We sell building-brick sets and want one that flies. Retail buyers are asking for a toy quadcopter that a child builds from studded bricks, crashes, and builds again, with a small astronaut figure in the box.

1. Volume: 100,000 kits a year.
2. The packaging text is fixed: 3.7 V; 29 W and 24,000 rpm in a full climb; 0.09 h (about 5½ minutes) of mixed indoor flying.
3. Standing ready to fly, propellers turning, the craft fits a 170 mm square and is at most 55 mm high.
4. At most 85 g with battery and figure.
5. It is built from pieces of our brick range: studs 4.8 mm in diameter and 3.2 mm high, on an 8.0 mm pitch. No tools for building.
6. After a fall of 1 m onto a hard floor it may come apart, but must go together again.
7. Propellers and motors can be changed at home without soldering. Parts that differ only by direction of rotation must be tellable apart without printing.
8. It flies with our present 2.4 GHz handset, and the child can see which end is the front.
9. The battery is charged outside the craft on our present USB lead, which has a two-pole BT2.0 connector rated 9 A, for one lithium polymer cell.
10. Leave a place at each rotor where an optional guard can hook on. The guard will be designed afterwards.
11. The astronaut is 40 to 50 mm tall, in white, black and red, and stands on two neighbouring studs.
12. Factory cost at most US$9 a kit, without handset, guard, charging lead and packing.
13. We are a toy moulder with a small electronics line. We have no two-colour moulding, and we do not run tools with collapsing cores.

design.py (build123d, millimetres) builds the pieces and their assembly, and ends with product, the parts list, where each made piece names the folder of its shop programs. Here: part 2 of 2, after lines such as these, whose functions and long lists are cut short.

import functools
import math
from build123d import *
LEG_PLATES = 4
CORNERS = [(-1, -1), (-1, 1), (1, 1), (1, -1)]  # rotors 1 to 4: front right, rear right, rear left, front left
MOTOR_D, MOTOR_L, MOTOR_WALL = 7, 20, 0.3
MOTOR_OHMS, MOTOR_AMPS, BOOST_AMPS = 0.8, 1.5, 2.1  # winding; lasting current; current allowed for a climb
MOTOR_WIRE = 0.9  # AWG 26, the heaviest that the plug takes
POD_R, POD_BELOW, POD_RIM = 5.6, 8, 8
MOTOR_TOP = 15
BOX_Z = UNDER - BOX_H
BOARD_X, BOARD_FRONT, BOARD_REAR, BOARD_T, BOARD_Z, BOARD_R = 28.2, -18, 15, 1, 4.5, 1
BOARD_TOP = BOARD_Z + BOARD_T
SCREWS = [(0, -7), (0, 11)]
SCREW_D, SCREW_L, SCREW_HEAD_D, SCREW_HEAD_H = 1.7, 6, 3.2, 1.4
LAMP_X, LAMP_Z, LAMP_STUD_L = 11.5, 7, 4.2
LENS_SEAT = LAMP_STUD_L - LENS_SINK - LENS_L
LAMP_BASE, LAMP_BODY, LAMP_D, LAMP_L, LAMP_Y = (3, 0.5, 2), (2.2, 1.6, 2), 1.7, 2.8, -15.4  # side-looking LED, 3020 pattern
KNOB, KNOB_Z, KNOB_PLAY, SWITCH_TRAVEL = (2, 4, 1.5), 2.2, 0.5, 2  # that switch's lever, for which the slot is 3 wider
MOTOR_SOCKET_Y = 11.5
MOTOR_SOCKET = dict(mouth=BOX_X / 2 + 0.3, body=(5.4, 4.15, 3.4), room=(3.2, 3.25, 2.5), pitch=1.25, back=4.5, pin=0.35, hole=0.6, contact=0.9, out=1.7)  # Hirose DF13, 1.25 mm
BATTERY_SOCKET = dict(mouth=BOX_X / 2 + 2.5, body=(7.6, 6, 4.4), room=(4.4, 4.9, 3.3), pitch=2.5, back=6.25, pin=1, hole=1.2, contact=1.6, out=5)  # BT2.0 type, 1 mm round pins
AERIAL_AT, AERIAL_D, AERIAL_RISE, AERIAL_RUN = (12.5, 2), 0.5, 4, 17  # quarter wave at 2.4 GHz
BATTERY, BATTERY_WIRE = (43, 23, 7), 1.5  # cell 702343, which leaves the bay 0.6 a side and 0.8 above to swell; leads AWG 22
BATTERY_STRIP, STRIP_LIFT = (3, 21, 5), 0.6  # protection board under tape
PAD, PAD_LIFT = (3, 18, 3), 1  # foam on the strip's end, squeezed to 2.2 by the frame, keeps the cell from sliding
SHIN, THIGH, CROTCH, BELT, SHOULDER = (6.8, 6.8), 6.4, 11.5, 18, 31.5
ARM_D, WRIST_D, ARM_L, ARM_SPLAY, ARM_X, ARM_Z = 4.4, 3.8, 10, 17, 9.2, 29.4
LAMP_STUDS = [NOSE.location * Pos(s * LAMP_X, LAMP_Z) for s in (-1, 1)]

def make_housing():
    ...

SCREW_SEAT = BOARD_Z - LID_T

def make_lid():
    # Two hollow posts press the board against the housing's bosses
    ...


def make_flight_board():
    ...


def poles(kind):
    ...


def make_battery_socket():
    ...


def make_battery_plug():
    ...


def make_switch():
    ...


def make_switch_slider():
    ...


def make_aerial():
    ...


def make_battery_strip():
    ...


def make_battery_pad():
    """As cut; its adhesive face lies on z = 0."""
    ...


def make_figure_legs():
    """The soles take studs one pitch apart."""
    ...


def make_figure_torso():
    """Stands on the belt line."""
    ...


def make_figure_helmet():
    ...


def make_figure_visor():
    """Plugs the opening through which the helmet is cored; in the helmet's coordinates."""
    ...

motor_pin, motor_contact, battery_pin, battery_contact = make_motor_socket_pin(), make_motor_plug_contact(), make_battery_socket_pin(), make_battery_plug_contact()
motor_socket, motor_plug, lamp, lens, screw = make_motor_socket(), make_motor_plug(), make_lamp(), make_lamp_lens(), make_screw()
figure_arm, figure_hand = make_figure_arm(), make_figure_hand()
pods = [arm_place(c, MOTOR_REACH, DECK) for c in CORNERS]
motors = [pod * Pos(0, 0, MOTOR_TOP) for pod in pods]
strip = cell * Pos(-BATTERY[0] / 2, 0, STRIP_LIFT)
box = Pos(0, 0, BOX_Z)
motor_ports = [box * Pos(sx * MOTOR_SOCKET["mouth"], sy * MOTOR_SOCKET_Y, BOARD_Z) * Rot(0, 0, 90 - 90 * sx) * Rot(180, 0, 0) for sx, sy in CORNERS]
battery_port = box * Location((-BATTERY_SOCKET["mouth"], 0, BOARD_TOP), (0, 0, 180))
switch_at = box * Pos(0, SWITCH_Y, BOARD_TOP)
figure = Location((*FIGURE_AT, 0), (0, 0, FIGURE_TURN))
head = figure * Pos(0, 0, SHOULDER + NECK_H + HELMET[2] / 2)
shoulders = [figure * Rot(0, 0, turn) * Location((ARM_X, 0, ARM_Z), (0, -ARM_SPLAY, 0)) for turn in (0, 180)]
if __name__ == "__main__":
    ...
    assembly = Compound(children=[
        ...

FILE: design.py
        strip * make_battery_strip(),  # Battery protection board-1
        strip * Location((-BATTERY_STRIP[0], 0, PAD_LIFT - STRIP_LIFT + PAD[0] / 2), (0, -90, 0)) * make_battery_pad(),  # Battery pad-1
        box * make_housing(),  # Housing-1
        *[box * at * Pos(0, 0, LENS_SEAT) * lens for at in LAMP_STUDS],  # Lamp lens
        box * make_lid(),  # Lid-1
        box * Pos(0, 0, BOARD_Z) * make_flight_board(),  # Flight board-1
        *[box * Location((x, y, SCREW_SEAT), (180, 0, 0)) * screw for x, y in SCREWS],  # Screw
        *[at * motor_socket for at in motor_ports],  # Motor socket
        *[at * pole * motor_pin for at in motor_ports for pole in poles(MOTOR_SOCKET)],  # Motor socket pin
        *[at * motor_plug for at in motor_ports],  # Motor plug
        *[at * pole * motor_contact for at in motor_ports for pole in poles(MOTOR_SOCKET)],  # Motor plug contact
        battery_port * make_battery_socket(),  # Battery socket-1
        *[battery_port * pole * battery_pin for pole in poles(BATTERY_SOCKET)],  # Battery socket pin
        battery_port * make_battery_plug(),  # Battery plug-1
        *[battery_port * pole * battery_contact for pole in poles(BATTERY_SOCKET)],  # Battery plug contact
        switch_at * make_switch(),  # Power switch-1
        switch_at * Pos(SWITCH_TRAVEL / 2, 0, KNOB_Z) * make_switch_slider(),  # Power switch slider-1
        *[box * Pos(s * LAMP_X, LAMP_Y, BOARD_TOP) * lamp for s in (-1, 1)],  # Lamp
        box * Pos(*AERIAL_AT, BOARD_TOP) * make_aerial(),  # Aerial-1
        figure * make_figure_legs(),  # Figure legs-1
        figure * Pos(0, 0, BELT) * make_figure_torso(),  # Figure torso-1
        head * make_figure_helmet(),  # Figure helmet-1
        head * make_figure_visor(),  # Figure visor-1
        *[at * figure_arm for at in shoulders],  # Figure arm
        *[at * Pos(0, 0, -ARM_L) * figure_hand for at in shoulders],  # Figure hand
    ])

    def point(place, *offset):
        return [round(v, 2) for v in (place * Pos(*offset)).position]

    def copies(name, numbers):
        return [f"{name}-{n}" for n in numbers]

    def moulded(name, finish, material="ABS"):
        return {"folder": name.lower().replace(" ", "_"), "material": material, "finish": finish}

    RED, BLACK, WHITE = "#dc1e32 plastic", "#26282b plastic", "#f0f1ee plastic"
    MOTOR = f"brushed coreless motor 720, 7 x 20 mm, long shaft 1 x 6 mm, 3.7 V, {MOTOR_AMPS} A, {MOTOR_OHMS} ohm, 48000 rpm unloaded"
    CELL = "lithium polymer pouch cell 702343, 3.7 V, 0.6 Ah, 25 C, with protection board and thermistor"
    SWITCH = "slide switch SPDT, right angle, 2 mm travel, 12 V 0.1 A (OS102011MA1Q)"
    MOTOR_HEADER, MOTOR_PLUG = "2-pin header 1.25 mm, right angle, 2.5 A (DF13-2P-1.25DS)", "2-pin plug 1.25 mm with crimp terminals, 2.5 A (DF13-2S-1.25C)"
    POWER_HEADER, POWER_PLUG = "2-pin header BT2.0, right angle, 9 A", "2-pin plug BT2.0 with sleeve terminals, 9 A"
    ABOVE, BELOW = [0, 0, 1], [0, 0, -1]
    ROTORS, TOP_RPM = (1, 2, 3, 4), 24000
    POD = ["Pod right-1", "Pod left-1", "Pod right-2", "Pod left-2"]
    PROP = ["Propeller CW-1", "Propeller CCW-1", "Propeller CW-2", "Propeller CCW-2"]
    LOWER, UPPER, SIDE = copies("Plate 1x4", range(1, 5)), copies("Plate 1x4", range(5, 9)), copies("Plate 1x4", (9, 10))
    LEG = [copies("Plate 1x2", range(k * LEG_PLATES + 1, (k + 1) * LEG_PLATES + 1)) for k in range(4)]
    BEARERS, TOP_BARS = copies("Bearer", (1, 2)), copies("Plate 1x5", (1, 2))
    MOTOR_PINS, BATTERY_PINS = copies("Motor socket pin", range(1, 9)), copies("Battery socket pin", (1, 2))
    MOTOR_CONTACTS, BATTERY_CONTACTS = copies("Motor plug contact", range(1, 9)), copies("Battery plug contact", (1, 2))
    ON_BOARD = [*MOTOR_PINS, *BATTERY_PINS, "Power switch-1", "Lamp-1", "Lamp-2", "Aerial-1"]
    FIGURE = ["Figure legs-1", "Figure torso-1", "Figure helmet-1", "Figure visor-1", "Figure arm-1", "Figure arm-2", "Figure hand-1", "Figure hand-2"]

    def motor_parts(n):
        return [f"Motor can-{n}", f"Motor magnet-{n}", f"Motor sleeve-{2 * n - 1}", f"Motor sleeve-{2 * n}", f"Motor brush cap-{n}", f"Motor shaft-{n}", f"Motor winding-{n}"]

    def toward(place, *way):
        return [round(v, 4) for v in (place * Pos(*way)).position - place.position]

    def motor_lead(k, wire):
        """Out of the pod's floor, past the leg, and through a slack bow into the plug; wire is -1 or 1."""
        (sx, sy), apart = CORNERS[k], wire * MOTOR_SOCKET["pitch"] / 2
        inboard, foot = sx * sy, MOTOR_TOP - MOTOR_L
        end, port_z = MOTOR_SOCKET["mouth"] + MOTOR_SOCKET["out"], BOX_Z + BOARD_Z - MOTOR_SOCKET["body"][2] / 2
        return [["frame", point(pods[k], apart, 0, foot), BELOW],
                ["frame", point(pods[k], apart, 0, -POD_BELOW - 0.3), BELOW],
                ["frame", point(pods[k], apart - 4.5, inboard * 3, -POD_BELOW - 5.5 - apart)],
                ["frame", point(pods[k], -18, inboard * 6.2, -POD_BELOW - 6 - apart)],
                ["frame", point(pods[k], -29, inboard * 6.2, -POD_BELOW - 6.5 - apart)],
                ["frame", [sx * (end + 9 + apart / 2), sy * (MOTOR_SOCKET_Y + 6), port_z + 1.5 - apart]],
                ["frame", [sx * (end + 8.5 + apart), sy * (MOTOR_SOCKET_Y + 1.5 - apart / 2), port_z + 0.3 - apart / 2]],
                ["frame", [sx * (end + 3.5), sy * (MOTOR_SOCKET_Y - apart), port_z], [-sx, 0, 0]],
                ["frame", [sx * end, sy * (MOTOR_SOCKET_Y - apart), port_z], [-sx, 0, 0]]]

    def battery_lead(wire):
        """From the cell's protection strip, down through the frame's window and round to the plug."""
        apart, port_z = wire * BATTERY_SOCKET["pitch"] / 2, BOX_Z + BOARD_TOP + BATTERY_SOCKET["body"][2] / 2
        end = -BATTERY_SOCKET["mouth"] - BATTERY_SOCKET["out"]
        return [["frame", point(strip, -BATTERY_STRIP[0] / 2, -7 - apart, 0), BELOW],
                ["frame", [end - 1, -9.5 - apart, port_z + 2]],
                ["frame", [end - 7, -13 - apart, port_z + 0.5], [-1, 0, 0]],
                ["frame", [end - 13.5 - apart, -6.5, port_z + 0.3], [0, 1, 0]],
                ["frame", [end - 7, apart, port_z], [1, 0, 0]],
                ["frame", [end, apart, port_z], [1, 0, 0]]]

    product = {
        "name": "Brick toy quadcopter",
        "yearly": 100000,
        "pieces": {
            **{name: moulded(name, RED) for name in ("Frame", "Pod left", "Pod right", "Figure hand")},
            **{name: moulded(name, BLACK) for name in ("Plate 1x2", "Plate 1x4", "Plate 1x5", "Bearer", "Motor cap", "Housing", "Lid", "Figure visor")},
            **{name: moulded(name, WHITE) for name in ("Figure legs", "Figure torso", "Figure helmet", "Figure arm")},
            **{name: moulded(name, RED, "PP") for name in ("Propeller CW", "Propeller CCW")},
            "Lamp lens": moulded("Lamp lens", "clear", "PS"),
            "Battery pad": {"folder": "battery_pad", "material": "foam", "finish": "black foam"},
            "Flight board": {"folder": "flight_board", "material": "FR4", "finish": "green plastic"},
            "Motor can": {"bought": MOTOR, "material": "steel, nickel plated", "finish": "nickel", "grams": 1.25},
            "Motor magnet": {"bought": MOTOR, "material": "neodymium", "finish": "dark grey paint", "grams": 1.3},
            "Motor sleeve": {"bought": MOTOR, "material": "sintered bronze", "finish": "brass", "grams": 0.03},
            "Motor brush cap": {"bought": MOTOR, "material": "PA6", "finish": "white plastic", "grams": 0.1},
            "Motor shaft": {"bought": MOTOR, "material": "stainless steel", "finish": "steel", "grams": 0.15},
            "Motor winding": {"bought": MOTOR, "material": "copper", "finish": "copper", "grams": 0.6},
            "Battery": {"bought": CELL, "material": "foil pouch, lithium polymer", "finish": "silver foil", "grams": 14},
            "Battery protection board": {"bought": CELL, "material": "circuit board under tape", "finish": "black plastic", "grams": 0.5},
            "Screw": {"bought": f"TAPPING {SCREW_D}x{SCREW_L}"},
            "Motor socket": {"bought": MOTOR_HEADER, "material": "PA6", "finish": "white plastic", "grams": 0.05},
            "Motor socket pin": {"bought": MOTOR_HEADER, "material": "brass, tin plated", "finish": "nickel", "grams": 0.006},
            "Motor plug": {"bought": MOTOR_PLUG, "material": "PA6", "finish": "white plastic", "grams": 0.04},
            "Motor plug contact": {"bought": MOTOR_PLUG, "material": "phosphor bronze, tin plated", "finish": "nickel", "grams": 0.02},
            "Battery socket": {"bought": POWER_HEADER, "material": "PA6", "finish": "white plastic", "grams": 0.14},
            "Battery socket pin": {"bought": POWER_HEADER, "material": "brass, gold plated", "finish": "brass", "grams": 0.06},
            "Battery plug": {"bought": POWER_PLUG, "material": "PA6", "finish": "white plastic", "grams": 0.14},
            "Battery plug contact": {"bought": POWER_PLUG, "material": "brass, gold plated", "finish": "brass", "grams": 0.12},
            "Power switch": {"bought": SWITCH, "material": "steel, tin plated", "finish": "nickel", "grams": 0.4},
            "Power switch slider": {"bought": SWITCH, "material": "PA6", "finish": "black plastic", "grams": 0.03},
            "Lamp": {"bought": "white LED lamp, side-looking SMD 3020 with dome, 20 mA", "material": "epoxy", "finish": "clear", "grams": 0.02},
            "Aerial": {"bought": "aerial wire 0.5 mm, 31 mm, 2.4 GHz", "material": "copper", "finish": "black plastic", "grams": 0.04},
        },
        "bodies": {
            "frame": ["Frame-1"],
            **{f"rotor {n}": [f"Motor shaft-{n}", f"Motor winding-{n}", PROP[n - 1]] for n in ROTORS},
            "slider": ["Power switch slider-1"],
        },
        "joins": [
            # studs are pressed together by hand, and let go at about 8 N each in a crash; those of the bearers and the housing at 16 N
            *[[b, other, "press"] for b in BEARERS for other in ("Frame-1", "Housing-1")],
            *[[p, "Frame-1", "press"] for p in LOWER + UPPER + SIDE],
            *[[top, side, "press"] for top in TOP_BARS for side in SIDE],
            *[[link[k], POD[k], "press"] for k in range(4) for link in (LOWER, UPPER)],
            *[[a, b, "press"] for k in range(4) for a, b in zip(LEG[k], [LOWER[k], *LEG[k]])],
            *[[f"Motor can-{n}", POD[n - 1], "press"] for n in ROTORS],
            *[[f"Motor cap-{n}", POD[n - 1], "snap"] for n in ROTORS],
            *[[f"Motor shaft-{n}", PROP[n - 1], "press"] for n in ROTORS],
            *[[f"Lamp lens-{n}", "Housing-1", "glue"] for n in (1, 2)],  # solvent cement
            ["Battery pad-1", "Battery protection board-1", "glue"],  # self-adhesive
            *[[f"Motor plug-{n}", f"Motor socket-{n}", "press"] for n in ROTORS],
            ["Battery plug-1", "Battery socket-1", "press"],
            *[[a, b, "press"] for a, b in zip(MOTOR_CONTACTS + BATTERY_CONTACTS, MOTOR_PINS + BATTERY_PINS)],
            *[[part, "Flight board-1", "solder"] for part in ON_BOARD],
            *[[FIGURE[a], FIGURE[b], "glue"] for a, b in ((0, 1), (1, 2), (3, 2), (4, 1), (5, 1), (6, 4), (7, 5))],  # solvent cement
        ],
        "joints": [
            *[{"name": f"rotor {n}", "type": "hinge", "on": "frame", "moves": f"rotor {n}", "at": point(motors[n - 1], 0, 0, 0), "axis": BELOW if n % 2 else ABOVE} for n in ROTORS],
            {"name": "power", "type": "slide", "on": "frame", "moves": "slider", "at": point(switch_at, 0, 0, KNOB_Z), "axis": [-1, 0, 0], "range": [0, SWITCH_TRAVEL],
             "holds_by": ["Power switch slider-1", "Power switch-1"]},
        ],
        "stops": [{"joint": "power", "at": at, "between": ["Power switch slider-1", "Power switch-1"]} for at in (0, SWITCH_TRAVEL)],
        "drives": [{"joint": f"rotor {n}", "by": [f"Motor can-{n}", f"Motor shaft-{n}"], "rated": 0.001, "peak": 0.0024, "speed": 6 * TOP_RPM} for n in ROTORS],
        "balances": True,
        # The cell's own board cuts off on overcharge, deep discharge, short circuit and heat; the cell is charged unplugged, from a USB charging lead
        # +3V0 3.0 V, 50 mA: regulator U4 behind the power switch SW1; feeds controller U1, gyro and accelerometer U2 (I2C) and radio U3 (SPI)
        # Motors 1 to 4, from VBAT: J2 to J5 (2.5 A lasting), MOSFETs Q1 to Q4 (5 A) with flyback diodes, and shunts R19 to R22, which U1 reads every millisecond
        # U1 allows a motor its 3.2 A peak for 20 ms, one motor at a time, which warms a contact by 1 K; 2.1 A for 10 s; and 1.5 A lasting. In hover the vented can stays under 80 C
        # A blocked rotor shows as current without back voltage, and stops all four within 0.1 s; switched off or reset by the watchdog, pull-downs hold the gates low
        # Red (motors 1 and 3, clockwise) and white (2 and 4, anticlockwise) go to plus
        # Lamps D5 and D6, 9 mA each, behind the power switch and through Q5: soldered to the board, each behind its lens. There are no brakes or encoders
        "cables": [
            *[{"d": MOTOR_WIRE, "finish": f"{colour} plastic", "through": motor_lead(k, wire)} for k in range(4) for wire, colour in zip((1, -1), ("white", "black") if k % 2 else ("blue", "red"))],
            *[{"d": BATTERY_WIRE, "finish": f"{colour} plastic", "through": battery_lead(wire)} for wire, colour in ((1, "red"), (-1, "black"))],
        ],
        "order": [  # each motor's lead and plug go through the pod's floor ahead of the can; leads are left out of the order
            {"put": ["Frame-1"]},
            {"put": BEARERS, "from": BELOW, "travel": 10},
            {"group": "controller", "steps": [
                {"put": ["Housing-1"]},
                {"put": ["Lamp lens-1", "Lamp lens-2"], "from": [0, -1, 0], "travel": 6},
                {"group": "board", "steps": [
                    {"put": ["Flight board-1"]},
                    {"put": copies("Motor socket", ROTORS) + MOTOR_PINS, "from": BELOW, "travel": 8},
                    {"put": ["Power switch-1", "Power switch slider-1"], "from": ABOVE, "travel": 8},
                    {"put": ["Battery socket-1", *BATTERY_PINS, "Lamp-1", "Lamp-2", "Aerial-1"], "from": ABOVE, "travel": 8}]},
                {"put": ["@board"], "from": BELOW, "travel": 20},
                {"put": ["Lid-1"], "from": BELOW, "travel": 10},
                {"put": ["Screw-1", "Screw-2"], "from": BELOW, "travel": 15}]},
            {"put": ["@controller"], "from": BELOW, "travel": 10},
            {"put": SIDE, "from": ABOVE, "travel": 10},
            {"put": LOWER, "from": BELOW, "travel": 25},
            *[step for n in ROTORS for step in (
                {"group": f"pod {n}", "steps": [
                    {"put": [POD[n - 1]]},
                    {"put": motor_parts(n), "from": ABOVE, "travel": 25},
                    {"put": [f"Motor cap-{n}"], "from": ABOVE, "travel": 20},
                    {"put": [PROP[n - 1]], "from": ABOVE, "travel": 10}]},
                {"put": [f"@pod {n}"], "from": ABOVE, "travel": 25})],
            {"put": UPPER, "from": ABOVE, "travel": 30},
            {"put": copies("Motor plug", (1, 2)) + MOTOR_CONTACTS[:4], "from": [-1, 0, 0], "travel": 6},
            {"put": copies("Motor plug", (3, 4)) + MOTOR_CONTACTS[4:], "from": [1, 0, 0], "travel": 6},
            *[{"put": [leg[k] for leg in LEG], "from": BELOW, "travel": 20} for k in range(LEG_PLATES)],
            {"group": "cell", "steps": [
                {"put": ["Battery-1", "Battery protection board-1"]},
                {"put": ["Battery pad-1"], "from": [-1, 0, 0], "travel": 5}]},
            {"put": ["@cell"], "from": ABOVE, "travel": 15},
            {"put": TOP_BARS, "from": ABOVE, "travel": 8},
            {"put": ["Battery plug-1", *BATTERY_CONTACTS], "from": [-1, 0, 0], "travel": 8},
            {"put": ["Figure legs-1"], "from": ABOVE, "travel": 10},
            {"put": ["Figure torso-1"], "from": ABOVE, "travel": 10},
            {"put": ["Figure helmet-1"], "from": ABOVE, "travel": 10},
            {"put": ["Figure visor-1"], "from": toward(head, 0, -1, 0), "travel": 8},
            *[{"put": [f"Figure arm-{k + 1}"], "from": toward(figure, 1 - 2 * k, 0, 0), "travel": 6} for k in (0, 1)],
            *[{"put": [f"Figure hand-{k + 1}"], "from": toward(shoulders[k], 0, 0, -1), "travel": 5} for k in (0, 1)],
        ],
        "show": [
            {"move": {"power": SWITCH_TRAVEL}, "seconds": 0.5},
            {"light": True, "seconds": 0.5},
            {"move": {f"rotor {n}": 720 for n in ROTORS}, "seconds": 1.5},
            {"move": {f"rotor {n}": 3600 for n in ROTORS}, "seconds": 2, "steady": True},
            {"move": {f"rotor {n}": 6480 if n % 2 else 5400 for n in ROTORS}, "seconds": 1.5, "steady": True},
        ],
        "beside": FIGURE,
        "spec": {"grams": 74, "size": [None, None, 48], "volts": 3.7, "watts": 29, "run_hours": 0.09, "use": "toy", "rpm": TOP_RPM},
    }
